We watch low airspace for airfields and plants as a service, and we build our own field gear. I need a pan-tilt radar sensor turret on its own stand. The search radar has to look all round at 60 turns a minute without a break, while a thermal camera and a zoom camera follow what it finds. Those two must be able to look at different heights. Pan has no end, tilt goes from 60 degrees below level to 80 above, both at 60 degrees a second. Aim should hold to 0.05 degrees, about a metre at a kilometre. It also carries a wide-angle camera, a rangefinder and a radio receiver with four antennas, the longest 355 mm. Leave 3 kg spare with each of the two main cameras. The radar unit we buy is 280 x 144 x 26 mm and gives off up to 90 W.

It lives outdoors around the clock: IP66, -30 to 55 °C, and a 40 m/s gust when parked. It bolts to concrete with M12 anchors. Our van takes 2.1 m of height and its crane 150 kg, stand included. Everything that turns must stay inside a 1.3 m circle. The cabinet gives 48 V DC, 600 W on average and 45 A for two seconds, plus Ethernet and a stop circuit. On a stop, the head must not swing on.

We'll build 60 a year. Keep the parts we make under 12,000 euros a turret, and all tooling under 25,000. We're a small machine shop. Nobody here has time to shim or set bearings, and our field people should be able to change a camera without taking the turret down.

The designer's answer:

## What the brief asks of the structure

The gust sets the static load. The turret shows about 0.41 m² to the wind, so the force is 0.5 × 1.225 × 40² × 1.3 × 0.41 = 520 N, about 1.29 m above ground. That is 670 N m, and the weight gives back 335 N m. The rest pulls about 300 N on each of the two windward anchors, 558 mm apart.

Tracking sets the drives. I expect about 15 kg for each group of sensors in its housing, or 18 kg with the spare load.

## A radar that doesn't turn with the head

| Choice | Taken | Alternative | Why it loses |
|---|---|---|---|
| Radar support | fixed column up through the head | radar on the panning head | 60 deg/s of pan would shift its 360 deg/s search rate by a sixth, and its leads would pass two slip rings |
| Tilt | two pods, a drive each | one shaft right through | both cameras would share one height, and the shaft would hit the column |
| Drive | torque motors at 1:1 | geared motors | 3 arcmin of gear play is the whole 0.05 degrees |
| Bearings | one clamped crossed roller bearing at each turning joint | angular contact pairs | unless bought matched, their preload has to be set |

The column is stainless tube, 38 outside and 24 inside. At the radar motor's 8 N m peak it twists 8,000 × 548 / (77,000 × 172,000) = 0.0003 rad, or 0.02 degrees. I allow 12 N m, to include drag from the head's top bearing and seal.

The column carries no radar weight. That goes through a 70 x 100 x 13 bearing into the head's lid. A disc coupling joins the column to a short sleeve under that bearing. Over 50 K the aluminium grows less than 0.2 mm more than the column, and the coupling gives 0.5 mm.

The fixed shaft holds the radar's disc 204 mm above the lid, because of the right pod's longest antenna. Its tip lies 500 mm ahead of the tilt axis and 89 mm above it, and the axis is 498 mm above the mounting face. So the tip rises to 498 + √(500² + 89²) = 1,006 mm, at 80 degrees of tilt. The radar's lower edge is at 1,014 mm. On a shaft 140 mm shorter it would be at 874 mm, with the antenna in its view. The longer shaft costs 1.5 kg.

## Head width

Each tilt cartridge reaches 115 mm in from the head's side. The coupling between them is 70 across. With 23 mm on either side for leads, the head is 2 × 115 + 70 + 2 × 23 = 346 mm wide. Pod centres then lie 297 mm from the pan axis.

## Torque needed and torque given

- **Pan:** the pods give 2 × 18 × 0.297² = 3.2 kg m², about 4 with the head. The motor's rated 25 N m reaches 60 deg/s in 0.17 s, and its peak is 60 N m. Once closed, the 40 N m brake stops the head in about 0.1 s and 3 degrees.
- **Tilt:** 3 kg at the far end of a tray asks 3 × 9.81 × 0.163 = 4.8 N m. The antennas add 1.1 N m. The motor gives 10 N m rated, the brake 16. Slots in the trays let the receiver and the spare load shift for balance.
- **Radar:** about 0.1 kg m² reaches 360 deg/s in 0.21 s at the rated 3 N m.

The gust puts about 195 N m on the pan bearing, a couple of 1.3 kN across its 150 mm roller circle, and about 60 N m on the top bearing, or 0.7 kN across 85 mm. A loaded pod puts 23 N m on its tilt bearing, or 0.3 kN across 75 mm.

The right pod carries the antennas. A second stop pin ends its way down at 69 degrees instead of 85, so that they clear the base.

## Keeping water out and heat down

Each turning joint has a lip seal. On pan, top and radar axes a skirt hangs round the seal's upstand, so that no jet hits the lip directly. The pods are sealed, purged with dry nitrogen and heated, with a relief valve that stays shut up to 0.2 bar. Base and radar breathe through membrane vents.

The radar case has 18 fins, 28 mm high. With about 0.3 m² of surface and 12 W/m²K, 90 W raises it 25 K, to about 80 °C on the hottest day.

## Pieces for sixty turrets a year

| Pieces | Material | Process and what it asks |
|---|---|---|
| Base and head housings | A356 | sand cast without cores, so the rooms have 1.2 degrees of draft; then milled |
| Pod shells | 6063-T6 | one extrusion for both, with milled mouths |
| Bearing housings, caps, neck, collar, hubs | 6061-T6 | turned, with seats that must agree cut in one chucking |
| Floor, lid, plates, disc, radar case and feet | 6061-T6 | milled from plate |
| Column, pan shaft | stainless 304 | turned; the pan shaft's bearing seat ground |
| Tilt, rotator and fixed shafts | stainless 303 | turned, bearing seats ground |
| Seal sleeves | stainless 420 | turned, hardened, plunge ground |
| Base covers, trays, window clamps | 5052-H32 | laser cut, small holes mostly finished in jigs or on the mill |
| Stand | S235 | sawn tube and laser-cut plate, welded, painted |
| Radome | PBT-GF30 | milled, 3 mm skin |
| Pod gaskets | EPDM foam | laser cut |

The cost limit decides the housings. A billet for the head weighs 34.6 × 22 × 19.9 cm³ × 2.7 g = 41 kg, most of it chips. Die casting would break the tooling limit. Two patterns and one extrusion die are the main tooling. Both tilt axes and the radar share bearing size, clamp ring, seal and seal sleeve. One servo board design drives all four axes.

Motors, bearings, brakes, encoders, slip rings, sensors and windows are bought.

## Ways for the leads

Power and data for the head pass a through-bore slip ring round the column. Five leads enter each pod along its hollow tilt shaft, bored 34, through a potted seal. The radar's leads climb inside the column to a connector under the rotator, then pass a small slip ring.

With every motor at peak the turret draws 10.6 + 2 × 8.7 + 6.7 A. Radar and sensors add 4 A, which makes 38.7 A. The main fuse is 40 A and the socket 45 A. A stop opens two contactors in series, and the pan and tilt brakes close. The radar has no brake, so two relays on its servo board, held open by the drive power, then short its motor's windings. The board lets go of them below 40 V, since the running motor itself still makes 3 / 2.5 × 6.3 = 7.5 V, which could hold them.

## Assembly and field service

The pan cartridge is built on the bench and screwed into the base housing, which is lowered over the column. Then come neck, slip ring, head, tilt cartridges, lid, rotator, radar and pods. The coupling's lower hub is clamped only when the lid is screwed down, through the head's front opening, so that its discs lie unstrained.

In the field, a pod's rear plate comes off and a tray slides out once its two wedge locks are slack. The main cameras stand on dowels. The rangefinder shares the thermal camera's tray, so the two keep their common aim.

## Check against the brief

| Target | Verdict |
|---|---|
| 2.1 m height | met, 1.96 m |
| 1.3 m circle | met, 1.15 m at the antenna tips in the worst tilt |
| 150 kg | to be weighed: 122.5 kg design mass, but a tally of pieces runs to about 137 kg, or 143 kg with the spare load; the two have to be reconciled before release |
| Endless pan, 60 deg/s | met: 0.17 s to speed, and a slip ring for the leads |
| Tilt -60 to +80, 60 deg/s | met, -69 to +90 on the worse side; at most 0.6 kg m², so 0.15 s to speed on the 4.1 N m left |
| 3 kg spare each | met on torque, 5.9 of 10 N m; room and balance in each pod to be tested |
| Two heights at once | met, a drive for each pod |
| Other sensors, radar unit | met, all have seats; the radar unit's room is 302 x 208 x 45 mm |
| Radar at 60 turns a minute | met in still air; to be tested in wind; the right pod's antennas stay below its lower edge at every tilt, but the lower edge of its beam must still be checked against them |
| 0.05 degree aim | not shown: encoder, bearing, wind and heat errors have to be added up, then tested |
| 40 m/s gust | to be tested; leg bending is about 10 MPa, but welds and brake hold have yet to be worked out |
| M12 anchors | met: 13.5 mm holes, and about 300 N of pull where an M12 anchor holds several kN |
| 48 V, 45 A for 2 s | met, 38.7 A |
| 600 W average | to be measured, once the drives' mean draw is calculated |
| Ethernet and stop circuit | met, a socket each |
| IP66, -30 to 55 °C, radar heat | to be tested; the 80 °C leaves out the sun, and the radar unit's limit has to be asked of you |
| Round the clock | not shown: the radar turns 31.5 million times a year, and the rated lives of its slip ring and seal must be checked against that |
| No swing after a stop | to be tested: about 3 degrees of pan once the brake has closed, and 6 more for each 0.1 s that it takes to close; the radar has no brake and runs down, and could strike someone, so two relays short its motor's windings when the drive power drops, and the run-down has to be timed; both stay open until you name the swing and time allowed: a shorter stop needs the pan motor to brake first, and a brake on the radar |
| No bearing setting | met, the bearings come set and stand 0.3 mm proud for their clamps |
| Camera change on site | met, but the pod has to be purged with dry nitrogen afterwards |
| 12,000 and 25,000 euros | not costed; castings, one extrusion and shared parts serve it, but both sums need quotes |

Weak spots I accept:
- The main slip ring comes out only after lid and tilt cartridges, and the driven bearings sit behind bonded stators. Both are workshop jobs.

design.py (build123d, millimetres) builds the pieces and their assembly, and ends with product, the parts list, where each made piece names the folder of its shop programs. Its other words: bodies: what moves as one, the first standing still; joins: how the copies of a body hold; joints: a tree, each at 0 in the pose drawn; after: joints that move first; holds_by: the pair that keeps a setting, or hand, or load; stops: copies that meet at the end of a range; cables: drawn only; order: each copy with the way it comes from, and how far; show: about six seconds of the product at work; stands: false if it is held, hung or bolted down; mounted: what a wall, door or bench holds; comes_out: pulls right out; yearly: how many are made in a year; spec: the ratings, loads, sizes and flows of such a product; drives: what moves each axis; tools: tool points with their payload; tolerances: datums, sizes and fits that matter, by piece. Part 1 of 5:

FILE: design.py
"""Pan-tilt radar sensor turret on its stand: a panning head, two pods that tilt on their own, and a search radar on a fixed column."""

import math
from collections import namedtuple
from functools import cache

from build123d import *


Ring = namedtuple("Ring", "bore outer width")                    # a bearing, seal, sleeve or encoder
Motor = namedtuple("Motor", "bore gap outer stack winding")      # a frameless motor; winding: length of each end turn
Bolts = namedtuple("Bolts", "circle count m length start")       # screws on a circle
Key = namedtuple("Key", "width height length depth")             # a flat parallel key, DIN 6885-3; depth: in the shaft
Turned = namedtuple("Turned", "outside inside")                  # (diameter, z) from the lower end to the upper

# ---- Shop standards
FIT, WIDE_FIT = 0.04, 0.1       # play of a pilot, taken off the shaft; the second where it or its bore is large and milled
LIP_GRIP = 0.6                  # the lip of a seal on its shaft
RUBBER_GRIP = 0.97              # the bore of a rubber sleeve, to its pin
SLIP, BOND = 0.03, 0.1          # play of a dowel or key, and room for the epoxy round a stator
PROUD = 0.3                     # a clamped bearing ring stands out of its seat by this
EDGE, LEAD_IN = 0.5, 0.8        # lead-in on turned edges, and on milled bores
CORD, GROOVE_DEPTH, GROOVE_WIDTH = 2, 1.5, 2.7
PITCH = {3: 0.5, 4: 0.7, 5: 0.8, 6: 1, 8: 1.25, 10: 0.75, 12: 1.5, 16: 1.5, 20: 1.5, 25: 1.5}      # M10: fine; M12 and over: gland threads, EN 60423
CLEARANCE = {3: 3.4, 4: 4.5, 5: 5.5, 6: 6.6, 8: 9, 12: 13.5}
COUNTERBORE = {3: 6.5, 4: 8, 5: 10, 6: 11, 8: 15}
CAP_HEAD = {3: (5.5, 2.5), 4: (7, 3), 5: (8.5, 4), 6: (10, 5), 8: (13, 6)}      # ISO 4762: head, key
DRILL_POINT = 140
NIPPLE_M, NIPPLE_GRIP = 6, 5.5      # grease nipple DIN 71412 A
LEAD_NOTCH, LEAD_SLOT, LEAD_FLOOR = 14, 8, 2      # widths of the ways for a motor's and an encoder's lead, and what the second leaves of the encoder's seat

# ---- Heights above the mounting face
FLOOR_T, BASE_H, NECK_Z, TILT_Z, LID_TOP, DISC_Z, ROTATOR_Z, RADAR_Z = 13, 182, 246, 498, 610, 814, 834, 976      # the radar stands above the right pod's antennas at every tilt
RIGHT_POD_DOWN = 4
TILT_RANGE, TILT_OVERRUN = (-85, 90), 1.5       # from level
ANTENNA_ROOM = 16                               # the right pod stops so much sooner, clear of the base and its plugs

# ---- Stand
STAND_H = 700
STAND_W, STAND_PLATE_W, STAND_PLATE_T, STAND_DRAIN = 436, 380, 7.94, 250
STAND_TUBE, BRACE_TUBE = (40, 2.5, 3), (30, 2, 2.5)       # side, wall, corner radius
LEG_AT, LEG_SPLAY, TIE_DROP, BRACE_TOP, BRACE_FOOT, WELD_GAP = 197, 3, 300, 32, 24, 0.1
FOOT_W, FOOT_OUT, ANCHOR_AT = 100, 18, 30
STAND_EARTH, EARTH_WASHER_T = (110, 168), 1.6             # the bolt for the site's earth lead
RAIL_UNDER = -STAND_PLATE_T - STAND_TUBE[0]
LEG_DROP = STAND_H - STAND_PLATE_T + RAIL_UNDER

# ---- Base
BASE_W, BASE_FACE, BASE_LIP, BASE_ROOF = 300, 145, 8, 11
MOUNT_AT, MOUNT_L, NOTCH_R, POST_AT = 136, 60, 14, 116    # four M12 on a square of 272
BASE_ROOM, BASE_ROOM_CORNER, DRAFT = 131, 148, 1.2        # half width of the room, and its reach toward the posts
BASE_COVER, BASE_COVER_T, BASE_COVER_Z = (238, 159), 4.76, 93.5
BASE_WINDOW, WINDOW_R = (204, 125), 12
BASE_DOWELS = [(130, 103), (-103, -130)]
BOSS_D, BOSS_H = 8, 5                                     # under the boards
EYE_RING, EYE_COLLAR = Ring(20, 36, 8), (22, 24)
BASE_SOCKETS, BASE_VENT, SUPPLY_M = {"supply": (-55, -25), "ethernet": (0, -25), "stop": (55, -25)}, (70, 35), 25
SIGNAL_M, SOCKET_L, SOCKET_FLAT, SOCKET_PLAY, SOCKET_NUT_T = 20, 16, 1, 0.3, 5
CONTACTOR, CONTACTOR_EARS, CONTACTORS_AT = (39, 39, 44), 48, [(108, 30), (108, -30)]
FUSE_HOLDER, FUSE_EARS, FUSE_AT, EAR_T, STUD_AT = (20, 44, 21), 54, (64, 88), 4, 11
STUD_H, TERMINAL_DEPTH, TAP_FUSE, TAP_FUSE_OUT, TAP_TAB = 4, 10, (14, 12, 24), 14, 1.5
ARRESTER, ARRESTER_EARS, ARRESTERS_AT = (18, 36, 21), 46, [(86, 81), (-92, 76)]                                      # supply and Ethernet
EARTH_X, FLOOR_BOND, BOND_L = 40, (60, 0), 8                                                                         # earth screw in the floor's rear edge, and bonding screws M4

# ---- Boards
BOARD_T = 1.6
DRIVE_BOARD, DRIVE_HOLES, DRIVE_BORE = (80, 60), (72, 52), 13
DRIVE_PLUGS = {"supply": -22, "motor": -5, "brake": 9, "encoder": 22}           # along the -y edge
PLUG_PEGS, PEG_D, PEG_IN = [("supply", -2.35), ("supply", 2.35), ("motor", 0)], 3, 4.6      # of the Molex Micro-Fit 43045 plugs
CONTROL_BOARD, CONTROL_HOLES = (150, 68), (142, 60)
CONTROL_PLUGS = {"pan": (-58, 24), "tilt": (-35, 24), "rotator": (-13, 24), "radar": (0, 24), "head": (22, 24), "converter": (35, 24), "contactors": (54, 24),
                 "drives": (-28, -14), "stop": (70, 12), "tracker": (70, -12)}
DRIVES_PEGS = (1.85, 10.73)                                                     # of the Molex Mini-Fit Sr 42819 plug, from the middle of its pins
MODULE_H, BAY, REAR_BAYS = 18, 92, ((-50, 86), (20, 86))
RELAY, RELAY_AT = (13, 15, 10), 30.5                                            # on the radar's servo board, beside the slip ring's flange

# ---- Fixed column
COLUMN, COLUMN_TOP, COLUMN_PORT, PORT_GROMMET = Ring(24, 38, 0), 561, 56, (15, 19, 22)
COLUMN_END, COLUMN_KEY, KEY_IN, TOP_END_L = 35, Key(8, 5, 18, 3.1), 13, 28      # both ends are turned down and keyed
COUPLING, COUPLING_HUB, COUPLING_SCREW_AT, COUPLING_SLIT = Ring(COLUMN_END, 70, 56), 25, (-26, -8), 1.5
FOOT_BOLTS, FOOT_FLANGE, FOOT_PILOT, FOOT_HUB, FOOT_SCREW_Z = Bolts(72, 6, 5, 16, 30), 8, (50, 3), (58, 26), 17

# ---- Pan axis; z from the top of the base
CONE, CONE_H, UPSTAND = (262, 168), 52, (158, 60)
PAN_BEARING, PAN_BEARING_Z = Ring(120, 180, 25), -4
PAN_SEAL = Ring(130, 150, 10)
PAN_MOTOR, PAN_MOTOR_TOP = Motor(126, 151, 204, 36, 8), -26
PAN_BARREL, PAN_BARREL_END, PAN_BORE, PAN_HUB_FLANGE = 218, -74, 88, 12
PAN_ENCODER, PAN_WEB, PAN_CAP_END, PAN_CAP_FLANGE = Ring(122, 170, 12), -79, -95, 6
PAN_BRAKE, PAN_BRAKE_FLANGE, BRAKE_DOG = Ring(122, 184, 22), (203, 6), (12, 6)
PAN_CLAMP_T, PAN_ORING, PAN_SHAFT_ORING, PAN_NIPPLE_TURN = 6, 250, 120, 112.5
PAN_RELIEF_TURN, PAN_RELIEF_Z = 67.5, 30                                        # spent grease leaves here, between bearing and lip seal
GUTTER, GUTTER_WALL, GUTTER_UNDER = Ring(139, 164, 8), 2, 1                     # in the clamp ring, under the bearing's rollers
PAN_BOLTS, PAN_CLAMP_BOLTS, PAN_SHAFT_BOLTS = Bolts(232, 8, 6, 20, 22.5), Bolts(190, 8, 4, 16, 0), Bolts(103, 8, 6, 25, 0)
PAN_CAP_BOLTS, PAN_ENCODER_BOLTS, PAN_BRAKE_BOLTS = Bolts(211, 6, 3, 12, 30), Bolts(161, 4, 3, 16, 45), Bolts(193, 6, 4, 16, 30)

# ---- Neck; z from the top of the pan shaft
NECK, NECK_PILOT, NECK_FLANGE, NECK_BOLTS = Ring(115, 140, 156), 4, 12, Bolts(126, 8, 6, 25, 22.5)
COLLAR_D, COLLAR_Z, COLLAR_SCREW_Z = 168, (-10, 27, 40), 20
SLIP_RING, SLIP_RING_CORE, SLIP_RING_TAB = Ring(38.1, 110, 104), 58, (8, 63)

# ---- Head; z from the tilt axis
HEAD, HEAD_UNDER, HEAD_TOP, HEAD_R = (346, 220), -103, 96, 12
HEAD_ROOM, HEAD_FLOOR, HEAD_PAD, HEAD_HOLE = (316, 184, 20), -93, (146, -85), 113
HEAD_COVER, HEAD_COVER_T, HEAD_COVER_Z, HEAD_WINDOW, HEAD_BAY = (300, 174), 4, 3, (266, 140), 68
HEAD_BOND = (0, -65)
LID, LID_T, LID_R, LID_EDGE, LID_POCKET = (351, 225), 16, 14, 5, (76, 168, 11, 112)
LID_SCREWS = [(x, y) for x in (-120, 0, 120) for y in (-101, 101)] + [(x, y) for x in (-167.5, 167.5) for y in (-55, 55)]
LID_DOWELS = [(-75, -101), (85, 101)]
NECK_SEAT = NECK_Z + NECK.width - TILT_Z

# ---- Tilt cartridge, one for each pod; z outward from the side of the head
TILT_BOSS, TILT_BODY, TILT_BODY_END = (182, 17), 150, -70
TILT_BEARING_Z, TILT_MOTOR, TILT_MOTOR_TOP = -11, Motor(68, 96, 132, 32, 6), -27
TILT_ENCODER, TILT_WEB, TILT_CAP_END, TILT_CAP_FLANGE = Ring(50, 90, 10), -75, -89, 8
BRAKE, BRAKE_FLANGE, BRAKE_KEY = Ring(50, 108, 26), (128, 6), Key(14, 6, 20, 4)
TILT_BORE, HUB_FLOOR = 34, 26
FEED_THROUGH, FEED_LEADS = (35, 15), ((3, -9), (4, -4.6), (4, 0), (4, 4.6), (3, 9))      # shuts the shaft's bore; each lead's diameter and height
HUB, HUB_NECK, HUB_PILOT, HUB_ORING = (158, 39), (120, 18, 23), (32, 5, 25), 70
STOP_AT, STOP_BUFFER, STOP_DEPTH = 53, Ring(8, 14, 8), 9
TILT_BOLTS, TILT_CAP_BOLTS, POD_BOLTS = Bolts(166, 6, 5, 20, 0), Bolts(141, 6, 4, 16, 0), Bolts(45, 6, 6, 30, 0)
TILT_ENCODER_BOLTS, BRAKE_BOLTS, TILT_SINK = Bolts(80, 3, 3, 16, 30), Bolts(118, 4, 4, 16, 45), 6

# ---- Bearing, seal and clamp ring of both tilt axes and of the radar axis
BEARING, ABUTMENT, SEAL, SEAL_SLEEVE = Ring(60, 90, 13), (68, 82), Ring(70, 85, 8), Ring(60, 70, 16)
CLAMP_RING, CLAMP_BOLTS = Ring(82, 106, 5), Bolts(98, 6, 3, 12, 0)

# ---- Pods; x across, y along, z up from the tilt axis
POD, POD_L, POD_R, POD_SIDE, POD_WALL = (170, 220), 278, 14, 9, 5
POD_RIB, MOUTH, MOUTH_DEPTH, POD_BOND = (9, 4), (153.4, 204.4, 5), 13, (27, -30)      # the mouths are milled, and clean up at the limits of EN 755-9
POD_X = HEAD[0] / 2 + HUB[1] + POD[0] / 2
END_T, SPIGOT, SPIGOT_T, GASKET_T, GASKET_GAP = 5, (153, 204, 34), 5, 1.5, 1
RIM_W, GASKET_PLAY, SEAM_WEB = 1.2, 0.3, 15                                     # the plates bear on a rim round the gasket
EDGE_IN, EDGE_COLUMNS, EDGE_ROWS, EDGE_SINK = 3.5, (-56, 0, 56), (-90, -30, 30, 90), 3
THERMAL_WINDOW, BLUE_WINDOW, SMALL_WINDOW, ZOOM_WINDOW = (-30, -48, 78), (-30, 55, 64), (34, 2, 36), (0, -48, 78)
GLASS_RIM, GLASS_T, GLASS_FLOAT, CLAMP_T, LEFT_CLAMP_R = 5, 6, 0.15, 3.04, 30
THERMAL_CLAMP_PITCH, BLUE_CLAMP_PITCH, SMALL_CLAMP_PITCH = 70, 62, (60, 68)
RIGHT_CLAMP_W, RIGHT_CLAMP_PITCH, SMALL_CAMERA_PITCH = 104, 84, 56
SEAM_Z, SEAM_COLUMNS, SEAM_END, CROSSBAR = 22, (-28, 28), 5, (153, 20, 12)
SERVICE_COVER, SERVICE_BOLTS = Ring(62, 92, 3.04), Bolts(72, 4, 3, 8, 45)
TRAY_W, TRAY_Y, TRAY_T, TRAY_Z, TRAY_PITCH, TRAY_SLOTS = 149, (-105, 134.5), 6.35, 94.8, 30, ((-92, -14), (14, 122))
TRAY_TOE, TRAY_RIB, WEDGE, WEDGE_AT, WEDGE_HOLES = (57, 8), (8, 4), (6.35, 228, 6.1), (70, 13), ((0, -91), (0, 91))
TRAY_HEEL, SENSOR_DOWEL, CAMERA_DOWELS = (153, 6.5), (4, 12), ((0, -30), (0, 30))
BRACKET, BRACKET_Y, BRACKET_FOOT, BRACKET_LEAD = (70, 16, 31), (87, 130), 15, 20      # width, thickness and height over the beam; front and heel
BRACKET_ROWS, BRACKET_DOWELS = (95, 122), ((-26, 108), (26, 108))
TRIM_M, TRIM_PITCH, TRIM_L, TRIM_HEAD, TRIM_SCREW_L = 10, 42, 32, (8, 3), 40          # hollow screws that aim the rangefinder
CAMERA_FEET, RECEIVER, RECEIVER_Y, HEATER, HEATER_FEET, HEATER_Y = 80, (60, 136, 48), 26, (24, 70, 12), 50, 60
ZOOM_CAMERA, THERMAL_CAMERA, RANGEFINDER = (76, -20, 72, 100), (80, -10, 70, 85), (62, -30, 58, 80)      # lens, nose, body, tail
POD_VALVE, POD_PURGE, POD_SOCKETS, POD_DRYER = (-48, -62), (48, 62), [(0, -62), (40, -62)], (0, -14)
LONG_YAGI, SHORT_YAGI, COMB_YAGI, TUBE_ANTENNA = (-54, 82), (-30, 64), (36, 94), (54, 62)
ANTENNA_FOOT, ANTENNA_STUD = (16, 4), (8, 20)
SHELF, SHELF_AT, SHELF_PITCH = (48, 8, 110), (-28, 50), 32

# ---- Top bearing; z from the top of the lid
TOP_BOSS, TOP_BEARING, TOP_BEARING_Z = (118, 14.5), Ring(70, 100, 13), -6
TOP_UPSTAND, TOP_SEAL, TOP_SEAL_SLEEVE, SKIRT_GAP = (106, 21), Ring(78, 100, 10), Ring(72, 78, 10), 1.5             # under the hat, whose rim is a skirt round them
HAT_Z, STUB_D, STUB_FLANGE, DISC_BORE, SLEEVE_D, SLEEVE_TOP, SLEEVE_FLANGE = (17, 31), 65, (86, 10), 54, 54, 16, 6
TOP_BOLTS, SLEEVE_BOLTS, DISC_BOLTS = Bolts(108, 6, 4, 20, 0), Bolts(62, 6, 4, 16, 0), Bolts(76, 6, 5, 12, 0)

# ---- Disc and radar rotator; z from the top of the disc
DISC_D, DISC_T, DISC_POCKETS, DISC_SINK, DISC_ORING = 252, 10, ((87, 26, 60), (53.5, 13, 56)), 5.5, 61
RIM_BOLTS, ROTATOR_BOLTS, LEVEL_AT, LEVEL = Bolts(230, 8, 5, 20, 22.5), Bolts(125, 8, 4, 12, 22.5), (62, -62), (14, 20)
OCTAGON, ROTATOR_CONE, ROTATOR_ORING, ROTATOR_PILOT = 126, ((137, 81), (100, 95)), 116, 2.5
RADAR_BEARING_Z, RADAR_UPSTAND, RADAR_MOTOR, RADAR_MOTOR_TOP, RADAR_BORE = 68, (90, 99), Motor(56, 73, 110, 20, 5), 54, 30
RADAR_ENCODER, CAPSULE, CARRIER, CARRIER_Z, CARRIER_T, CARRIER_FLAT = Ring(50, 74, 7), (22, 52, 12, 18), (98, 23.5), 18, 3.5, 40
RADAR_HUB_BOLTS, CARRIER_BOLTS = Bolts(46, 6, 4, 35, 0), Bolts(104, 3, 3, 30, 90)
RADAR_ENCODER_BOLTS, CAPSULE_BOLTS, CAPSULE_FLANGE = Bolts(67, 3, 3, 10, 90), Bolts(35, 3, 3, 6, 90), 2.4
LEAD_WELL, LEAD_WAY, ROTATOR_CONNECTOR = (38, 3), (10, 8, 50), (20, 48)
RADAR_BOND = (23, 210)
RADAR_RELIEF_AT, RADAR_RELIEF_Z, RADAR_RELIEF_TURN = 53, 87, 135                                           # spent grease leaves here, between bearing and lip seal
RELIEF_NOTCH, RELIEF_NOTCH_DEPTH = (18, 22, 5), 15                                                         # the relief valve's seat, under the way of the stow pin
BREATHER_D, BREATHER_AT = 3, (0, 16.5)                                                                     # the rotator breathes down the column, to the base's vent
PLATE_SCREWS_AT, PLATE_SCREW_TURNS = 45, (50, 90, 130, 230, 270, 310)
RADAR_HUB, RADAR_HUB_Z, GLAND_Z, GLAND_TURNS = Ring(74, 98, 0), (97, 104, 136), 119, (4, 30)
STOW_AT, STOW_GUIDE, STOW_PIN, STOW_SEAT, STOW_SCREWS = 58, (21, 26, 32), (8, 40), (16, 8.5, 11), [(-65, -8.5), (-65, 8.5)]
STOW_KNOB_Z, STOW_THREAD, STOW_SLOT = -18, (4, 16), (5, 11)

# ---- Radar; z from the top of its plate
RADAR_PLATE, RADAR_PLATE_T, RADAR_FOOT_X, RADAR_FOOT_W, RADAR_FOOT_ROWS = (142, 160), 8, 58, 44, (-40, -20, 20, 40, 60)
RADAR, RADAR_R, RADAR_UNDER, RADAR_JOINT_Y, RADAR_TOE, TOE_POCKET = (332, 238), 10, 38, -30, -50, (26, 15, 16)
RADOME_T, RADOME_SKIN, RADOME_EDGE, CASE_T, CASE_BACK, CASE_WALL = 14, 3, 6, 40, 6, 15
INSERT, INSERT_FLANGE, INSERT_HOLE = Ring(4, 5.6, 6), (7.1, 0.8), 5.5
LUG_X, LUG_H, LOWER_LUG_H, RADAR_SOCKETS = (116, 150), 10, 4, [(116, -94), (92, -94)]
RADAR_VENT, ELBOW = (-116, -94), (34, 32)
FIN_H, FIN_T, FIN_L, FIN_PITCH, FIN_SHORT, PAD_W, PAD_H, UPRIGHT = 28, 2.5, 208, 13, 28, 18, 14, (16, 130)
RADAR_BOLT_ROWS, RADAR_MODULE, RADAR_MODULE_Y, RADAR_MODULE_EARS = (70, 115), (280, 144, 26), 16, 94
COMPASS, COMPASS_Y, COMPASS_SCREWS = (68, 28, 26), -65, [(-26, -65), (26, -65)]
RADAR_BACK_Y, RADAR_MID = RADAR_JOINT_Y + CASE_T + PAD_H, RADAR_UNDER + RADAR[1] / 2

ON_FLOOR, HANGING = (Align.CENTER, Align.CENTER, Align.MIN), (Align.CENTER, Align.CENTER, Align.MAX)
FLIP = Rot(180, 0, 0)


# ================================================================ Patterns and features
def polar(r, degrees):
    return r * math.cos(math.radians(degrees)), r * math.sin(math.radians(degrees))


def spots(points, z, up=True):
    """Places on the face at z, which looks up or down."""
    return [Pos(x, y, z) * (Location() if up else FLIP) for x, y in points]


def circle(bolts, z, up=True):
    return spots([polar(bolts.circle / 2, bolts.start + 360 * k / bolts.count) for k in range(bolts.count)], z, up)


def corners(w, h, at=(0, 0)):
    return [(at[0] + i * w / 2, at[1] + j * h / 2) for i in (-1, 1) for j in (-1, 1)]


def within(frames, places):
    return [frame * place for frame in frames for place in places]


def radial(r, z, degrees):
    return Rot(0, 0, degrees) * Pos(r, 0, z) * Rot(0, 90, 0)


def cover_screws(size, count=4, between=(0,)):
    """count in each long row; between: where those of the short sides lie, in heights."""
    w, h = size[0] - 13, size[1] - 13
    return [(w * (k / (count - 1) - 0.5), j * h / 2) for k in range(count) for j in (-1, 1)] + [(i * w / 2, share * h) for share in between for i in (-1, 1)]


def drill(places, d, depth, blind=False):
    with Locations(*places):
        Cylinder(d / 2, depth, align=HANGING, mode=Mode.SUBTRACT)
        if blind:
            with Locations((0, 0, -depth)):
                Cone(0, d / 2, d / 2 / math.tan(math.radians(DRILL_POINT / 2)), align=HANGING, mode=Mode.SUBTRACT)


def lead_in(places, d):
    with Locations(*places):
        Cone(d / 2 - LEAD_IN, d / 2 + LEAD_IN, 2 * LEAD_IN, align=HANGING, mode=Mode.SUBTRACT)


def seat_bore(places, d, depth):
    drill(places, d, depth)
    lead_in(places, d)


def tap(places, m, grip):
    """Blind threads for screws that go in by grip."""
    thread = round(grip + 1.6 * PITCH[m], 1)
    drill(places, m, thread)
    drill(places, round(m - PITCH[m], 1), thread + 2 * PITCH[m], blind=True)


def dowel_hole(places, d, depth):
    drill(places, d, depth)
    drill(places, d - 0.2, depth + 1.5, blind=True)


def counterbore(places, m, sink, depth):
    drill(places, COUNTERBORE[m], sink)
    drill(places, CLEARANCE[m], depth)


def countersink(places, m, depth):
    drill(places, CLEARANCE[m], depth)
    with Locations(*places):
        Cone(0, 1.12 * m, 1.12 * m, align=HANGING, mode=Mode.SUBTRACT)


def rounded(w, h, r):
    with BuildSketch(mode=Mode.PRIVATE) as shape:
        RectangleRounded(w, h, r)
    return shape.sketch


def disc(d):
    with BuildSketch(mode=Mode.PRIVATE) as shape:
        Circle(d / 2)
    return shape.sketch


def flatted(d, flat):
    """A disc with a flat, so far from its middle, on its lower side."""
    with BuildSketch(mode=Mode.PRIVATE) as shape:
        Circle(d / 2)
        with Locations((0, -flat - d / 2)):
            Rectangle(d, d, mode=Mode.SUBTRACT)
    return shape.sketch


def octagon(half, corner, r):
    """A square of that half width whose corners are cut back to the distance corner."""
    with BuildSketch(mode=Mode.PRIVATE) as shape:
        Rectangle(2 * half, 2 * half)
        Rectangle(2 * corner, 2 * corner, rotation=45, mode=Mode.INTERSECT)
        if r:
            fillet(shape.vertices(), r)
    return shape.sketch


def pad(sketch, places, height):
    extrude([face.moved(place) for place in places for face in sketch.faces()], height, dir=places[0].z_axis.direction)


def pocket(sketch, places, depth):
    for place in places:
        extrude([face.moved(place) for face in sketch.faces()], depth, dir=-place.z_axis.direction, mode=Mode.SUBTRACT)


def seal_groove(line, places, depth=GROOVE_DEPTH):
    """The groove of an O-ring that runs along the edge of line."""
    rim = line.faces()[0].outer_wire()
    pocket(Face(rim.offset_2d(GROOVE_WIDTH / 2), [rim.offset_2d(-GROOVE_WIDTH / 2)]), places, depth)


def grease_way(place, depth):
    drill([place], NIPPLE_M, NIPPLE_GRIP + 2 * PITCH[NIPPLE_M])
    drill([place], NIPPLE_M - PITCH[NIPPLE_M], depth)


def key_outline(key):
    with BuildSketch(mode=Mode.PRIVATE) as shape:
        SlotOverall(key.length, key.width, rotation=90)
    return shape.sketch


def keyway(key, bore):
    """(width, reach from the axis) of a hub's keyway."""
    return key.width + SLIP, bore / 2 + key.height - key.depth + 0.3


def cut_keyway(key, bore, turned=0):
    width, reach = keyway(key, bore)
    with Locations(Rot(0, 0, turned) * Pos(reach / 2, 0)):
        Box(reach, width, 200, mode=Mode.SUBTRACT)


def lead_ways(motor, encoder, turned):
    """In a motor's cap: a notch for the motor's lead and a slot for the encoder's, open to the rim, so that the leads lie in them with their plugs on."""
    return [Rot(0, 0, turned) * Pos(inner + 20, 0) * rounded(40, width, width / 2 - 0.5) for inner, width in ((motor.outer / 2 - 10, LEAD_NOTCH), (encoder.outer / 2 - 5, LEAD_SLOT))]


def cut_lead_ways(ways, end, web):
    for way, depth in zip(ways, (40, web - end - LEAD_FLOOR)):
        pocket(way, [Pos(0, 0, end + depth)], depth)


def steps(z, *rows):
    """A stepped profile from z upward: each row is a diameter and the z where it ends."""
    starts = [z] + [end for _, end in rows]
    return [point for (d, end), start in zip(rows, starts) for point in ((d, start), (d, end))]


def grooved(d, z, end, play=FIT):
    """The rows of a pilot of diameter d that carries an O-ring at z."""
    return (d - play, z - GROOVE_WIDTH / 2), (d - 2 * GROOVE_DEPTH, z + GROOVE_WIDTH / 2), (d - play, end)


def half_section(profile, edge=EDGE):
    """(radius, z) round a turned piece, up its outside and down its inside, with the square edges broken."""
    loop = [Vector(d / 2, z) for d, z in dict.fromkeys(profile.outside + profile.inside[::-1])]
    points = []
    for before, corner, after in zip(loop[-1:] + loop, loop, loop[1:] + loop[:1]):
        a, b = corner - before, after - corner
        if corner.X > 0 and a.normalized().cross(b.normalized()).Z > 0.99 and min(a.length, b.length) > 3 * edge > 0:
            points += [corner - a.normalized() * edge, corner + b.normalized() * edge]
        else:
            points.append(corner)
    return [(round(p.X, 3), round(p.Y, 3)) for p in points]


def turn(profile, edge=EDGE):
    with BuildSketch(Plane.XZ, mode=Mode.PRIVATE) as section:
        Polygon(*half_section(profile, edge), align=None)
    revolve(section.sketch, Axis.Z)


def tube(bore, outer, z0, z1):
    return Turned(steps(z0, (outer, z1)), steps(z0, (bore, z1)))


# ================================================================ Stand
SPLAY = math.tan(math.radians(LEG_SPLAY))
LEG_LEAN = math.degrees(math.atan(SPLAY * math.sqrt(2)))
LEG_L = LEG_DROP / math.cos(math.radians(LEG_LEAN))
TIE_L = 2 * (LEG_AT - STAND_TUBE[0] / 2 + TIE_DROP * SPLAY - WELD_GAP)
BRACE_FROM = Vector(LEG_AT - STAND_TUBE[0] / 2 + BRACE_TOP * SPLAY - WELD_GAP, -BRACE_TOP)
BRACE_TO = Vector(BRACE_FOOT, BRACE_TUBE[0] / 2 + WELD_GAP - TIE_DROP)
BRACE_SLOPE = math.degrees(math.atan2(BRACE_FROM.Y - BRACE_TO.Y, BRACE_FROM.X - BRACE_TO.X))
# section, length along z, (mitre, bevel) at the start and at the end
RAIL_CUT = (STAND_TUBE, STAND_W - STAND_TUBE[0], (-45, 0), (45, 0))
LEG_CUT = (STAND_TUBE, LEG_L, (-LEG_SPLAY, -LEG_SPLAY), (-LEG_SPLAY, -LEG_SPLAY))
TIE_CUT = (BRACE_TUBE, TIE_L, (LEG_SPLAY, 0), (-LEG_SPLAY, 0))
BRACE_CUT = (BRACE_TUBE, (BRACE_FROM - BRACE_TO).length, (BRACE_SLOPE - 90, 0), (BRACE_SLOPE - LEG_SPLAY, 0))


def sawn_tube(section, length, start, end):
    side, wall, r = section
    with BuildPart() as part:
        with BuildSketch(Plane.XY.offset(-2 * side)):
            RectangleRounded(side, side, r)
            RectangleRounded(side - 2 * wall, side - 2 * wall, r - wall, mode=Mode.SUBTRACT)
        extrude(amount=length + 4 * side)
        for z, angles, keep in ((0, start, Keep.TOP), (length, end, Keep.BOTTOM)):
            split(bisect_by=Plane((0, 0, z), z_dir=(*(-math.tan(math.radians(a)) for a in angles), 1)), keep=keep)
    return part.part


@cache
def make_stand_rail():
    return sawn_tube(*RAIL_CUT)


@cache
def make_stand_leg():
    return sawn_tube(*LEG_CUT)


@cache
def make_stand_tie():
    return sawn_tube(*TIE_CUT)


@cache
def make_stand_brace():
    return sawn_tube(*BRACE_CUT)


@cache
def make_stand_plate():
    with BuildPart() as part:
        extrude(rounded(STAND_PLATE_W, STAND_PLATE_W, 6), STAND_PLATE_T)
        drill(spots(corners(2 * MOUNT_AT, 2 * MOUNT_AT), STAND_PLATE_T), CLEARANCE[12], STAND_PLATE_T)
        drill(spots([(0, 0)], STAND_PLATE_T), STAND_DRAIN, STAND_PLATE_T)
        drill(spots([STAND_EARTH], STAND_PLATE_T), 8, STAND_PLATE_T)
    return part.part


@cache
def make_stand_foot():
    with BuildPart() as part:
        extrude(rounded(FOOT_W, FOOT_W, 8), STAND_PLATE_T)
        drill(spots([(ANCHOR_AT, ANCHOR_AT)], STAND_PLATE_T), CLEARANCE[12], STAND_PLATE_T)
    return part.part


# ================================================================ Base and column
QUARTERS = [Rot(0, 0, 90 * k) for k in range(4)]
HALVES = QUARTERS[::2]
BASE_SIDES = within(QUARTERS, [Pos(0, -BASE_FACE, BASE_COVER_Z) * Rot(90, 0, 0)])      # front, right, rear, left
CONTROL_BAY, PAN_BAY = (Rot(0, 0, a) * Pos(0, -BAY, FLOOR_T + BOSS_H) * Rot(0, 0, b) for a, b in ((0, 0), (270, 180)))
CONVERTER_BAY, TRACKER_BAY = within(spots(REAR_BAYS, FLOOR_T + BOSS_H), QUARTERS[1:2])
SWITCHGEAR_SCREWS = [(x, y + j * ears / 2) for places, ears in ((CONTACTORS_AT, CONTACTOR_EARS), ([FUSE_AT], FUSE_EARS), (ARRESTERS_AT, ARRESTER_EARS)) for x, y in places for j in (-1, 1)]
STUDS, EARTH_SCREW = [(0, STUD_AT), (0, -STUD_AT)], Pos(EARTH_X, BASE_W / 2, FLOOR_T / 2) * Rot(-90, 0, 0)
FLOOR_BOSSES = within([CONTROL_BAY], spots(corners(*CONTROL_HOLES), 0)) + within([CONVERTER_BAY, TRACKER_BAY, PAN_BAY], spots(corners(*DRIVE_HOLES), 0))
POSTS = corners(2 * POST_AT, 2 * POST_AT)
FLOOR_SINK = 8.5


def floor_seal_line():
    return octagon(BASE_ROOM + 7, BASE_ROOM_CORNER + 5, 20)


def window_seal_line(window):
    return rounded(window[0] + 8, window[1] + 8, WINDOW_R + 4)


@cache
def make_base_floor():
    with BuildPart() as part:
        extrude(rounded(BASE_W, BASE_W, 4), FLOOR_T)
        pad(disc(BOSS_D), [boss * Pos(0, 0, -BOSS_H) for boss in FLOOR_BOSSES], BOSS_H)
        tap(FLOOR_BOSSES, 3, 6.4)
        tap(spots(SWITCHGEAR_SCREWS, FLOOR_T), 4, 10 - EAR_T)
        tap(spots([FLOOR_BOND], FLOOR_T), 4, BOND_L)
        tap([EARTH_SCREW], 6, 12 - EARTH_WASHER_T)
        seal_groove(floor_seal_line(), [Pos(0, 0, FLOOR_T)])
        seat_bore([Pos(0, 0, FLOOR_T)], *FOOT_PILOT)
        tap(circle(FOOT_BOLTS, FLOOR_T), FOOT_BOLTS.m, FOOT_BOLTS.length - FOOT_FLANGE)
        drill(spots(corners(2 * MOUNT_AT, 2 * MOUNT_AT), FLOOR_T), CLEARANCE[12], FLOOR_T)
        dowel_hole(spots(BASE_DOWELS, FLOOR_T), 6, 9)
        counterbore(spots(POSTS, 0, False), 8, FLOOR_SINK, FLOOR_T)
    return part.part


def drawn_in(height):
    return height * math.tan(math.radians(DRAFT))


def base_notch(z):
    """The corner notch at height z: it opens downward by the draft."""
    r = NOTCH_R + drawn_in(BASE_H - BASE_LIP - z)
    with BuildSketch(Plane.XY.offset(z), mode=Mode.PRIVATE) as shape:
        with Locations((MOUNT_AT + 30, MOUNT_AT + 30)):
            RectangleRounded(60 + 2 * r, 60 + 2 * r, r)
    return shape.sketch


@cache
def base_notches(bottom):
    with BuildPart(mode=Mode.PRIVATE) as part:
        loft([base_notch(bottom), base_notch(BASE_H - BASE_LIP)], ruled=True)
        fillet(part.faces().sort_by(Axis.Z)[-1].edges(), 2.5)
    return [quarter * part.part for quarter in QUARTERS]


@cache
def base_room(bottom, roof):
    with BuildPart(mode=Mode.PRIVATE) as part:
        loft([Pos(0, 0, z) * octagon(BASE_ROOM - (k := drawn_in(z - FLOOR_T)), BASE_ROOM_CORNER - k, 15 - k) for z in (bottom, roof)], ruled=True)
        fillet(part.faces().sort_by(Axis.Z)[-1].edges(), 3)
    return part.part


@cache
def make_base_housing():
    with BuildPart() as part:
        pad(rounded(BASE_W, BASE_W, 4), [Pos(0, 0, BASE_H - BASE_LIP)], BASE_LIP)
        with Locations((0, 0, FLOOR_T)):
            Box(2 * BASE_FACE, 2 * BASE_FACE, BASE_H - BASE_LIP - FLOOR_T, align=ON_FLOOR)
        add([*base_notches(0), base_room(0, BASE_H - BASE_ROOF)], mode=Mode.SUBTRACT)
        pocket(rounded(*BASE_WINDOW, WINDOW_R), BASE_SIDES, 20)
        seal_groove(window_seal_line(BASE_WINDOW), BASE_SIDES)
        tap(within(BASE_SIDES, spots(cover_screws(BASE_COVER), 0)), 4, 12 - BASE_COVER_T)
        seat_bore([Pos(0, 0, BASE_H)], PAN_BARREL, BASE_ROOF)
        seal_groove(disc(PAN_ORING), [Pos(0, 0, BASE_H)])
        drill(circle(PAN_BOLTS, BASE_H), CLEARANCE[PAN_BOLTS.m], BASE_ROOF)
        tap(spots(POSTS, BASE_H), 8, 15)
        tap(spots(POSTS, FLOOR_T, False), 8, 20 - FLOOR_T + FLOOR_SINK)
        dowel_hole(spots(BASE_DOWELS, FLOOR_T, False), 6 + SLIP, 9)
    return part.part


def base_cover_blank():
    extrude(rounded(*BASE_COVER, 2), BASE_COVER_T)
    drill(spots(cover_screws(BASE_COVER), BASE_COVER_T), CLEARANCE[4], BASE_COVER_T)


@cache
def make_base_cover():
    with BuildPart() as part:
        base_cover_blank()
    return part.part


@cache
def make_connector_cover():
    with BuildPart() as part:
        base_cover_blank()
        for name, place in BASE_SOCKETS.items():      # the flat keeps the socket from turning, and sets its key
            m = SUPPLY_M if name == "supply" else SIGNAL_M
            pocket(flatted(m + SOCKET_PLAY, (m + SOCKET_PLAY) / 2 - SOCKET_FLAT), spots([place], BASE_COVER_T), BASE_COVER_T)
        drill(spots([BASE_VENT], BASE_COVER_T), 12, BASE_COVER_T)
    return part.part


COLUMN_L = COLUMN_TOP - FLOOR_T
COLUMN_PROFILE = Turned(steps(0, (COLUMN_END - FIT, FOOT_HUB[1]), (COLUMN.outer, COLUMN_L - TOP_END_L), (COLUMN_END - FIT, COLUMN_L)), steps(0, (COLUMN.bore, COLUMN_L)))
COLUMN_PORTS = [radial(COLUMN.outer / 2, COLUMN_PORT - FLOOR_T, a) for a in (-90, 90)]
COLUMN_KEYS = [radial(COLUMN_END / 2, z, 0) * Rot(0, 0, 90) for z in (KEY_IN, COLUMN_L - KEY_IN)]
FOOT_SET_SCREWS = [radial((COLUMN_END - FIT) / 2, FOOT_SCREW_Z, a) for a in (-120, 120)]
FOOT_PROFILE = Turned(steps(0.5 - FOOT_PILOT[1], (FOOT_PILOT[0] - WIDE_FIT, 0), (FOOT_BOLTS.circle + 12, FOOT_FLANGE), FOOT_HUB), steps(0.5 - FOOT_PILOT[1], (COLUMN_END, FOOT_HUB[1])))


@cache
def make_column():
    with BuildPart() as part:
        turn(COLUMN_PROFILE)
        drill(COLUMN_PORTS[:1], PORT_GROMMET[1], COLUMN.outer)
        pocket(key_outline(COLUMN_KEY), COLUMN_KEYS, COLUMN_KEY.depth)
    return part.part


@cache
def make_column_foot():
    wall = (FOOT_HUB[0] - COLUMN_END + FIT) / 2
    with BuildPart() as part:
        turn(FOOT_PROFILE)
        drill(circle(FOOT_BOLTS, FOOT_FLANGE), CLEARANCE[FOOT_BOLTS.m], FOOT_FLANGE)
        drill([screw * Pos(0, 0, wall) for screw in FOOT_SET_SCREWS], 6, wall + 1)
        cut_keyway(COLUMN_KEY, COLUMN_END)
    return part.part


# ================================================================ Pan cartridge, neck and collar
PAN_SEAT = PAN_BEARING_Z + PAN_BEARING.width
PAN_SHAFT_TOP, PAN_SEAL_Z, PAN_HUB_END = NECK_Z - BASE_H, UPSTAND[1] - PAN_SEAL.width, PAN_CAP_END - PAN_BRAKE.width      # the seal lies flush, so that no water stands on it
PAN_ABUTMENT = (133, 164)       # shoulders that the bearing's inner and outer ring ask for
CAP_PILOT, CONE_RIM = 3, 4
CONE_SLOPE = math.atan2(CONE_H - CONE_RIM, (CONE[0] - CONE[1]) / 2)


def through_cone(d, z, degrees):
    """The place on the cone, and the wall under it, of a way square to the cone that ends in the bore d at z."""
    wall = (CONE[0] - d) / 2 * math.sin(CONE_SLOPE) + (CONE_RIM - z) * math.cos(CONE_SLOPE)
    return Rot(0, 0, degrees) * Pos(d / 2, 0, z) * Rot(0, math.degrees(CONE_SLOPE), 0) * Pos(0, 0, wall), wall


PAN_NIPPLE, PAN_GREASE_WALL = through_cone(PAN_BEARING.outer, PAN_BEARING_Z + PAN_BEARING.width / 2, PAN_NIPPLE_TURN)
PAN_RELIEF, PAN_RELIEF_WALL = through_cone(PAN_ABUTMENT[1], PAN_RELIEF_Z, PAN_RELIEF_TURN)
PAN_LEAD_WAYS = lead_ways(PAN_MOTOR, PAN_ENCODER, 180)
PAN_HOUSING_PROFILE = Turned(
    steps(PAN_BARREL_END, (PAN_BARREL - WIDE_FIT, 0), (CONE[0], CONE_RIM)) + [(CONE[1], CONE_H)] + steps(CONE_H, UPSTAND),
    steps(PAN_BARREL_END, (PAN_MOTOR.outer + BOND, PAN_MOTOR_TOP), (PAN_MOTOR.outer - 4, PAN_BEARING_Z + PROUD), (PAN_BEARING.outer, PAN_SEAT),
          (PAN_ABUTMENT[1], PAN_SEAL_Z - 10), (PAN_SEAL.bore + 8, PAN_SEAL_Z), (PAN_SEAL.outer, UPSTAND[1])))
GUTTER_FLOOR = PAN_CLAMP_T - GUTTER.width
PAN_CLAMP_PROFILE = Turned(steps(GUTTER_FLOOR - GUTTER_WALL, (GUTTER.outer + 4 * GUTTER_WALL, 0), (PAN_MOTOR.outer - 5, PAN_CLAMP_T)),
                           steps(GUTTER_FLOOR - GUTTER_WALL, (GUTTER.bore - 2 * GUTTER_WALL, PAN_CLAMP_T - GUTTER_UNDER), (GUTTER.outer, PAN_CLAMP_T)))
PAN_SHAFT_PROFILE = Turned(steps(PAN_BEARING_Z + PROUD, (PAN_BEARING.bore, PAN_SEAT), (PAN_SEAL.bore, PAN_SHAFT_TOP)), steps(PAN_BEARING_Z + PROUD, (PAN_BORE, PAN_SHAFT_TOP)))
PAN_HUB_PROFILE = Turned(
    steps(PAN_HUB_END, (PAN_ENCODER.bore - FIT, PAN_WEB - 1), (PAN_MOTOR.bore - FIT, PAN_MOTOR_TOP), (PAN_ABUTMENT[0], PAN_BEARING_Z), (PAN_BORE - FIT, 0)),
    steps(PAN_HUB_END, (NECK.bore, PAN_BEARING_Z - PAN_HUB_FLANGE), (PAN_BORE - 8, 0)))
PAN_CAP_PROFILE = Turned(
    steps(PAN_CAP_END, (PAN_BRAKE_FLANGE[0], PAN_BARREL_END - PAN_CAP_FLANGE), (PAN_BARREL - 0.5, PAN_BARREL_END), (PAN_MOTOR.outer + BOND - FIT, PAN_BARREL_END + CAP_PILOT)),
    steps(PAN_CAP_END, (PAN_ENCODER.outer + FIT, PAN_WEB), (PAN_ENCODER.bore + 28, PAN_BARREL_END), (PAN_MOTOR.outer - 6, PAN_BARREL_END + CAP_PILOT)))
NECK_ORING_Z, COLLAR_ORING_Z = NECK.width - 3.5, COLLAR_Z[2] - 6
NECK_PROFILE = Turned(steps(-NECK_PILOT, (PAN_BORE - FIT, 0), *grooved(NECK.outer, COLLAR_ORING_Z, COLLAR_Z[2], WIDE_FIT)[:2], *grooved(NECK.outer, NECK_ORING_Z, NECK.width, WIDE_FIT)),
                      steps(-NECK_PILOT, (PAN_BORE - 8, NECK_FLANGE), (NECK.bore, NECK.width)))
COLLAR_PROFILE = Turned(steps(COLLAR_Z[0], (COLLAR_D, COLLAR_Z[1])) + [(NECK.outer + 5, COLLAR_Z[2])],
                        steps(COLLAR_Z[0], (UPSTAND[0] + 3, UPSTAND[1] - PAN_SHAFT_TOP + 2), (NECK.outer, COLLAR_Z[2])))
COLLAR_SCREWS = [radial(NECK.outer / 2, COLLAR_SCREW_Z, a) for a in (-120, 0, 120)]


@cache
def make_pan_housing():
    with BuildPart() as part:
        turn(PAN_HOUSING_PROFILE)
        tap(circle(PAN_BOLTS, 0, False), PAN_BOLTS.m, PAN_BOLTS.length - BASE_ROOF)
        tap(circle(PAN_CLAMP_BOLTS, PAN_BEARING_Z + PROUD, False), PAN_CLAMP_BOLTS.m, PAN_CLAMP_BOLTS.length - PAN_CLAMP_T)
        tap(circle(PAN_CAP_BOLTS, PAN_BARREL_END, False), PAN_CAP_BOLTS.m, PAN_CAP_BOLTS.length - PAN_CAP_FLANGE)
        grease_way(PAN_NIPPLE, PAN_GREASE_WALL + 3)
        grease_way(PAN_RELIEF, PAN_RELIEF_WALL + 3)
    return part.part


@cache
def make_pan_clamp_ring():
    # Its gutter holds 40 cm3, and keeps what oil passes the bearing's seal off motor, encoder and brake
    with BuildPart() as part:
        turn(PAN_CLAMP_PROFILE)
        pocket(disc(GUTTER.outer) - disc(GUTTER.bore), [Pos(0, 0, PAN_CLAMP_T)], GUTTER.width)
        drill(circle(PAN_CLAMP_BOLTS, PAN_CLAMP_T), CLEARANCE[PAN_CLAMP_BOLTS.m], PAN_CLAMP_T)
    return part.part


@cache
def make_pan_shaft():
    with BuildPart() as part:
        turn(PAN_SHAFT_PROFILE)
        tap(circle(PAN_SHAFT_BOLTS, PAN_SHAFT_TOP), PAN_SHAFT_BOLTS.m, PAN_SHAFT_BOLTS.length - NECK_FLANGE)
        tap(circle(PAN_SHAFT_BOLTS, PAN_BEARING_Z + PROUD, False), PAN_SHAFT_BOLTS.m, PAN_SHAFT_BOLTS.length - PAN_HUB_FLANGE)
        seal_groove(disc(PAN_SHAFT_ORING), [Pos(0, 0, PAN_SHAFT_TOP)])
    return part.part


@cache
def make_pan_rotor_hub():
    with BuildPart() as part:
        turn(PAN_HUB_PROFILE)
        drill(circle(PAN_SHAFT_BOLTS, PAN_BEARING_Z), CLEARANCE[PAN_SHAFT_BOLTS.m], PAN_HUB_FLANGE)
        with Locations((0, 0, PAN_HUB_END)):      # two notches drive the brake's hub
            Box(PAN_MOTOR.bore, *BRAKE_DOG, align=ON_FLOOR, mode=Mode.SUBTRACT)
    return part.part


@cache
def make_pan_cap():
    with BuildPart() as part:
        turn(PAN_CAP_PROFILE)
        drill(circle(PAN_CAP_BOLTS, PAN_BARREL_END), CLEARANCE[PAN_CAP_BOLTS.m], PAN_CAP_FLANGE)
        drill(circle(PAN_ENCODER_BOLTS, PAN_BARREL_END), PAN_ENCODER_BOLTS.m, PAN_BARREL_END - PAN_WEB)
        tap(circle(PAN_BRAKE_BOLTS, PAN_CAP_END, False), PAN_BRAKE_BOLTS.m, PAN_BRAKE_BOLTS.length - PAN_BRAKE_FLANGE[1])
        cut_lead_ways(PAN_LEAD_WAYS, PAN_CAP_END, PAN_WEB)
    return part.part


@cache
def make_neck():
    with BuildPart() as part:
        turn(NECK_PROFILE)
        drill(circle(PAN_SHAFT_BOLTS, NECK_FLANGE), CLEARANCE[PAN_SHAFT_BOLTS.m], NECK_FLANGE)
        tap(circle(NECK_BOLTS, NECK.width), NECK_BOLTS.m, NECK_BOLTS.length - HEAD_PAD[1] + NECK_SEAT)
        tap([Pos(0, SLIP_RING_TAB[1], NECK.width)], 3, 7)
    return part.part


@cache
def make_collar():
    wall = (COLLAR_D - NECK.outer) / 2
    with BuildPart() as part:
        turn(COLLAR_PROFILE)
        drill([screw * Pos(0, 0, wall) for screw in COLLAR_SCREWS], 5, wall + 1)
    return part.part


# ================================================================ Head
HEAD_FACES = within(HALVES, [Pos(0, HEAD_COVER_T - HEAD[1] / 2, HEAD_COVER_Z) * Rot(90, 0, 0)])      # seats of the front and the rear cover
HEAD_ENDS = within(HALVES, [Plane((HEAD[0] / 2, 0, 0), x_dir=(0, 1, 0), z_dir=(1, 0, 0)).location])  # right, left
CARTRIDGE_SEATS = within([Rot(-sum(TILT_RANGE) / 2, 0, 0)], HEAD_ENDS)                               # turned to the middle of the tilt range
COVER_BAYS = spots([(-HEAD_BAY, 0), (HEAD_BAY, 0)], -BOSS_H, False)
TILT_SCREWS = [polar(TILT_BOLTS.circle / 2, a) for a in (6, 60, 120, 180, 240, 300)]      # one is out of step, so that the stop groove lies below
HEAD_COVER_SCREWS, LID_SINK = cover_screws(HEAD_COVER, 6, (-0.25, 0.25)), 4.5

def lid_seal_line():
    return rounded(HEAD_ROOM[0] + 7, HEAD_ROOM[1] + 7, HEAD_ROOM[2] + 3.5)


@cache
def head_room(top, pad_top):
    with BuildPart(mode=Mode.PRIVATE) as part:
        loft([Pos(0, 0, z) * rounded(HEAD_ROOM[0] - 2 * (k := drawn_in(HEAD_TOP - z)), HEAD_ROOM[1] - 2 * k, HEAD_ROOM[2] - k) for z in (HEAD_FLOOR, top)], ruled=True)
        fillet(part.faces().sort_by(Axis.Z)[0].edges(), 5)
        with Locations((0, 0, HEAD_FLOOR)):
            Cone(HEAD_PAD[0] / 2 + HEAD_PAD[1] - HEAD_FLOOR, HEAD_PAD[0] / 2 + HEAD_PAD[1] - pad_top, pad_top - HEAD_FLOOR, align=ON_FLOOR, mode=Mode.SUBTRACT)
    return part.part


@cache
def make_head_housing():
    with BuildPart() as part:
        pad(rounded(*HEAD, HEAD_R), [Pos(0, 0, HEAD_UNDER)], HEAD_TOP - HEAD_UNDER)
        fillet(part.faces().sort_by(Axis.Z)[0].edges(), HEAD_R - 2)
        add(head_room(HEAD_TOP + 1, HEAD_PAD[1]), mode=Mode.SUBTRACT)
        pocket(rounded(HEAD_COVER[0] + 0.6, HEAD_COVER[1] + 0.6, 8.3), [face * Pos(0, 0, HEAD_COVER_T) for face in HEAD_FACES], HEAD_COVER_T)
        pocket(rounded(*HEAD_WINDOW, WINDOW_R), HEAD_FACES, 20)
        seal_groove(window_seal_line(HEAD_WINDOW), HEAD_FACES)
        tap(within(HEAD_FACES, spots(HEAD_COVER_SCREWS, 0)), 4, 12 - HEAD_COVER_T)
        seat_bore(HEAD_ENDS, TILT_BODY, 24)
        tap(within(CARTRIDGE_SEATS, spots(TILT_SCREWS, 0)), TILT_BOLTS.m, TILT_BOLTS.length - TILT_BOSS[1] + TILT_SINK)
        seat_bore(spots([(0, 0)], HEAD_UNDER, False), NECK.outer, NECK_SEAT - HEAD_UNDER)
        drill([Pos(0, 0, HEAD_PAD[1])], HEAD_HOLE, HEAD_PAD[1] - NECK_SEAT)
        pocket(rounded(SLIP_RING_TAB[0] + 4, 22, 5), [Pos(0, SLIP_RING_TAB[1] - 6, HEAD_PAD[1])], HEAD_PAD[1] - NECK_SEAT)
        drill(circle(NECK_BOLTS, HEAD_PAD[1]), CLEARANCE[NECK_BOLTS.m], HEAD_PAD[1] - NECK_SEAT)
        drill(spots([HEAD_BOND], HEAD_PAD[1]), 4, HEAD_PAD[1] - NECK_SEAT)
        seal_groove(lid_seal_line(), [Pos(0, 0, HEAD_TOP)])
        tap(spots(LID_SCREWS, HEAD_TOP), 4, 20 - LID_T + LID_SINK)
        dowel_hole(spots(LID_DOWELS, HEAD_TOP), 4, 8)
    return part.part


@cache
def make_head_cover():
    bosses = within(COVER_BAYS, spots(corners(*DRIVE_HOLES), 0))
    with BuildPart() as part:
        extrude(rounded(*HEAD_COVER, 8), HEAD_COVER_T)
        pad(disc(BOSS_D), [boss * Pos(0, 0, -BOSS_H) for boss in bosses], BOSS_H)
        tap(bosses, 3, 4.4)
        countersink(spots(HEAD_COVER_SCREWS, HEAD_COVER_T), 4, HEAD_COVER_T)
    return part.part


@cache
def make_head_lid():
    w, h, depth, x = LID_POCKET
    with BuildPart() as part:
        pad(rounded(*LID, LID_R), [Pos(0, 0, -LID_T)], LID_T)
        fillet(part.faces().sort_by(Axis.Z)[-1].edges(), LID_EDGE)
        pocket(rounded(w, h, 12), spots([(-x, 0), (x, 0)], -LID_T, False), depth)
        seat_bore([Pos()], TOP_BOSS[0], -TOP_BEARING_Z)
        drill([Pos()], TOP_ABUTMENT[1], LID_T)
        drill(circle(TOP_BOLTS, 0), CLEARANCE[TOP_BOLTS.m], LID_T)
        counterbore(spots(LID_SCREWS, 0), 4, LID_SINK, LID_T)
        dowel_hole(spots(LID_DOWELS, -LID_T, False), 4 + SLIP, 7)
    return part.part


TOP_SEAT, TOP_ABUTMENT, TOP_ORING_Z = TOP_BEARING_Z + TOP_BEARING.width, (78, 92), -2.7
STUB_TOP, TOP_SEAL_Z, SKIRT_ROOF = DISC_Z - LID_TOP, TOP_UPSTAND[1] - TOP_SEAL.width, TOP_UPSTAND[1] + SKIRT_GAP      # the seal lies flush, so that no water stands on it
COUPLING_Z = COLUMN_TOP - COUPLING_HUB - LID_TOP
SLEEVE_END = COUPLING_Z + COUPLING.width - COUPLING_HUB
SLEEVE_KEY = radial(COLUMN_END / 2, SLEEVE_END + KEY_IN, 0) * Rot(0, 0, 90)
TOP_HOUSING_PROFILE = Turned(      # its shoulder falls outward
    steps(TOP_BEARING_Z + PROUD, *grooved(TOP_BOSS[0], TOP_ORING_Z, TOP_BOSS[1], WIDE_FIT)) + steps(HAT_Z[0] - SKIRT_GAP, TOP_UPSTAND),
    steps(TOP_BEARING_Z + PROUD, (TOP_BEARING.outer, TOP_SEAT), (TOP_ABUTMENT[1], TOP_SEAT + 2), (TOP_SEAL.bore + 6, TOP_SEAL_Z), (TOP_SEAL.outer, TOP_UPSTAND[1])))
FIXED_SHAFT_PROFILE = Turned(
    steps(TOP_BEARING_Z + PROUD, (TOP_BEARING.bore, TOP_SEAT + PROUD), (TOP_SEAL_SLEEVE.bore - FIT, HAT_Z[0]), (TOP_BOSS[0], HAT_Z[1] - 5)) + [(STUB_FLANGE[0] + 6, HAT_Z[1])]
    + steps(HAT_Z[1], (STUB_D, STUB_TOP - STUB_FLANGE[1]), (STUB_FLANGE[0], STUB_TOP), (DISC_BORE - FIT, STUB_TOP + 4)),
    steps(TOP_BEARING_Z + PROUD, (SLEEVE_D, SLEEVE_TOP + 1), (SLEEVE_D - 4, STUB_TOP + 4)))
SLEEVE_PROFILE = Turned(steps(SLEEVE_END, (COLUMN_END - FIT, TOP_BEARING_Z - SLEEVE_FLANGE), (TOP_ABUTMENT[0], TOP_BEARING_Z), (SLEEVE_D - FIT, SLEEVE_TOP)),
                        steps(SLEEVE_END, (COLUMN.bore, SLEEVE_TOP)))


@cache
def make_top_bearing_housing():
    with BuildPart() as part:
        turn(TOP_HOUSING_PROFILE)
        tap(circle(TOP_BOLTS, TOP_BEARING_Z + PROUD, False), TOP_BOLTS.m, TOP_BOLTS.length - LID_T - TOP_BEARING_Z)
    return part.part


@cache
def make_fixed_shaft():
    with BuildPart() as part:
        turn(FIXED_SHAFT_PROFILE)
        pocket(disc(TOP_UPSTAND[0] + 2 * SKIRT_GAP) - disc(TOP_SEAL.bore), [Pos(0, 0, SKIRT_ROOF)], SKIRT_ROOF - HAT_Z[0])
        tap(circle(SLEEVE_BOLTS, TOP_BEARING_Z + PROUD, False), SLEEVE_BOLTS.m, SLEEVE_BOLTS.length - SLEEVE_FLANGE)
        drill(circle(DISC_BOLTS, STUB_TOP), DISC_BOLTS.m, STUB_FLANGE[1])
    return part.part


@cache
def make_transition_sleeve():
    # A disc coupling clamps its stub to the column: that has no play in azimuth, and lets the pan bearing alone locate the head along the axis, hot or cold
    with BuildPart() as part:
        turn(SLEEVE_PROFILE)
        drill(circle(SLEEVE_BOLTS, TOP_BEARING_Z), CLEARANCE[SLEEVE_BOLTS.m], SLEEVE_FLANGE)
        pocket(key_outline(COLUMN_KEY), [SLEEVE_KEY], COLUMN_KEY.depth)
    return part.part


# ================================================================ Tilt cartridge
TILT_SEAT, TILT_SEAL_Z, TILT_ORING_Z = TILT_BEARING_Z + BEARING.width, TILT_BOSS[1] - SEAL.width, -6
TILT_SHAFT_END, SHAFT_ORING_Z, TILT_TAIL = HUB_FLOOR - PROUD, HUB_FLOOR - 4, TILT_CAP_END - BRAKE.width      # the hub clamps the seal sleeve and the inner ring
KEY_AT = Pos(0, BRAKE.bore / 2, TILT_TAIL + BRAKE.width / 2) * Rot(-90, 0, 0)
POD_DOWEL = [(0, POD_BOLTS.circle / 2)]
STOP_PINS = [polar(STOP_AT, a) for a in (-90, ANTENNA_ROOM - 90)]      # the second in the right hub only
TILT_LEAD_WAYS = lead_ways(TILT_MOTOR, TILT_ENCODER, 90)
TILT_HOUSING_PROFILE = Turned(
    steps(TILT_BODY_END, (TILT_BODY - 1, -16), *grooved(TILT_BODY, TILT_ORING_Z, 0, WIDE_FIT), TILT_BOSS),
    steps(TILT_BODY_END, (TILT_MOTOR.outer + BOND, TILT_MOTOR_TOP), (TILT_MOTOR.outer - 6, TILT_BEARING_Z + PROUD), (BEARING.outer, TILT_SEAT),
          (ABUTMENT[1], TILT_SEAT + 2), (SEAL.bore + 4, TILT_SEAL_Z), (SEAL.outer, TILT_BOSS[1])))
TILT_CAP_PROFILE = Turned(
    steps(TILT_CAP_END, (BRAKE_FLANGE[0], TILT_BODY_END - TILT_CAP_FLANGE), (TILT_BODY - 1, TILT_BODY_END), (TILT_MOTOR.outer + BOND - FIT, TILT_BODY_END + CAP_PILOT)),
    steps(TILT_CAP_END, (TILT_ENCODER.outer + FIT, TILT_WEB), (TILT_ENCODER.bore + 14, TILT_BODY_END), (TILT_MOTOR.outer - 6, TILT_BODY_END + CAP_PILOT)))
TILT_SHAFT_PROFILE = Turned(
    steps(TILT_TAIL, (BRAKE.bore - FIT, TILT_WEB - 1), (BRAKE.bore + 6, TILT_MOTOR_TOP - TILT_MOTOR.stack - 2), (TILT_MOTOR.bore - FIT, TILT_MOTOR_TOP),
          (TILT_MOTOR.bore + 4, TILT_BEARING_Z), (BEARING.bore, TILT_SEAT - 1), *grooved(BEARING.bore, SHAFT_ORING_Z, TILT_SHAFT_END)),
    steps(TILT_TAIL, (TILT_BORE, TILT_SHAFT_END - FEED_THROUGH[1]), (FEED_THROUGH[0], TILT_SHAFT_END)))
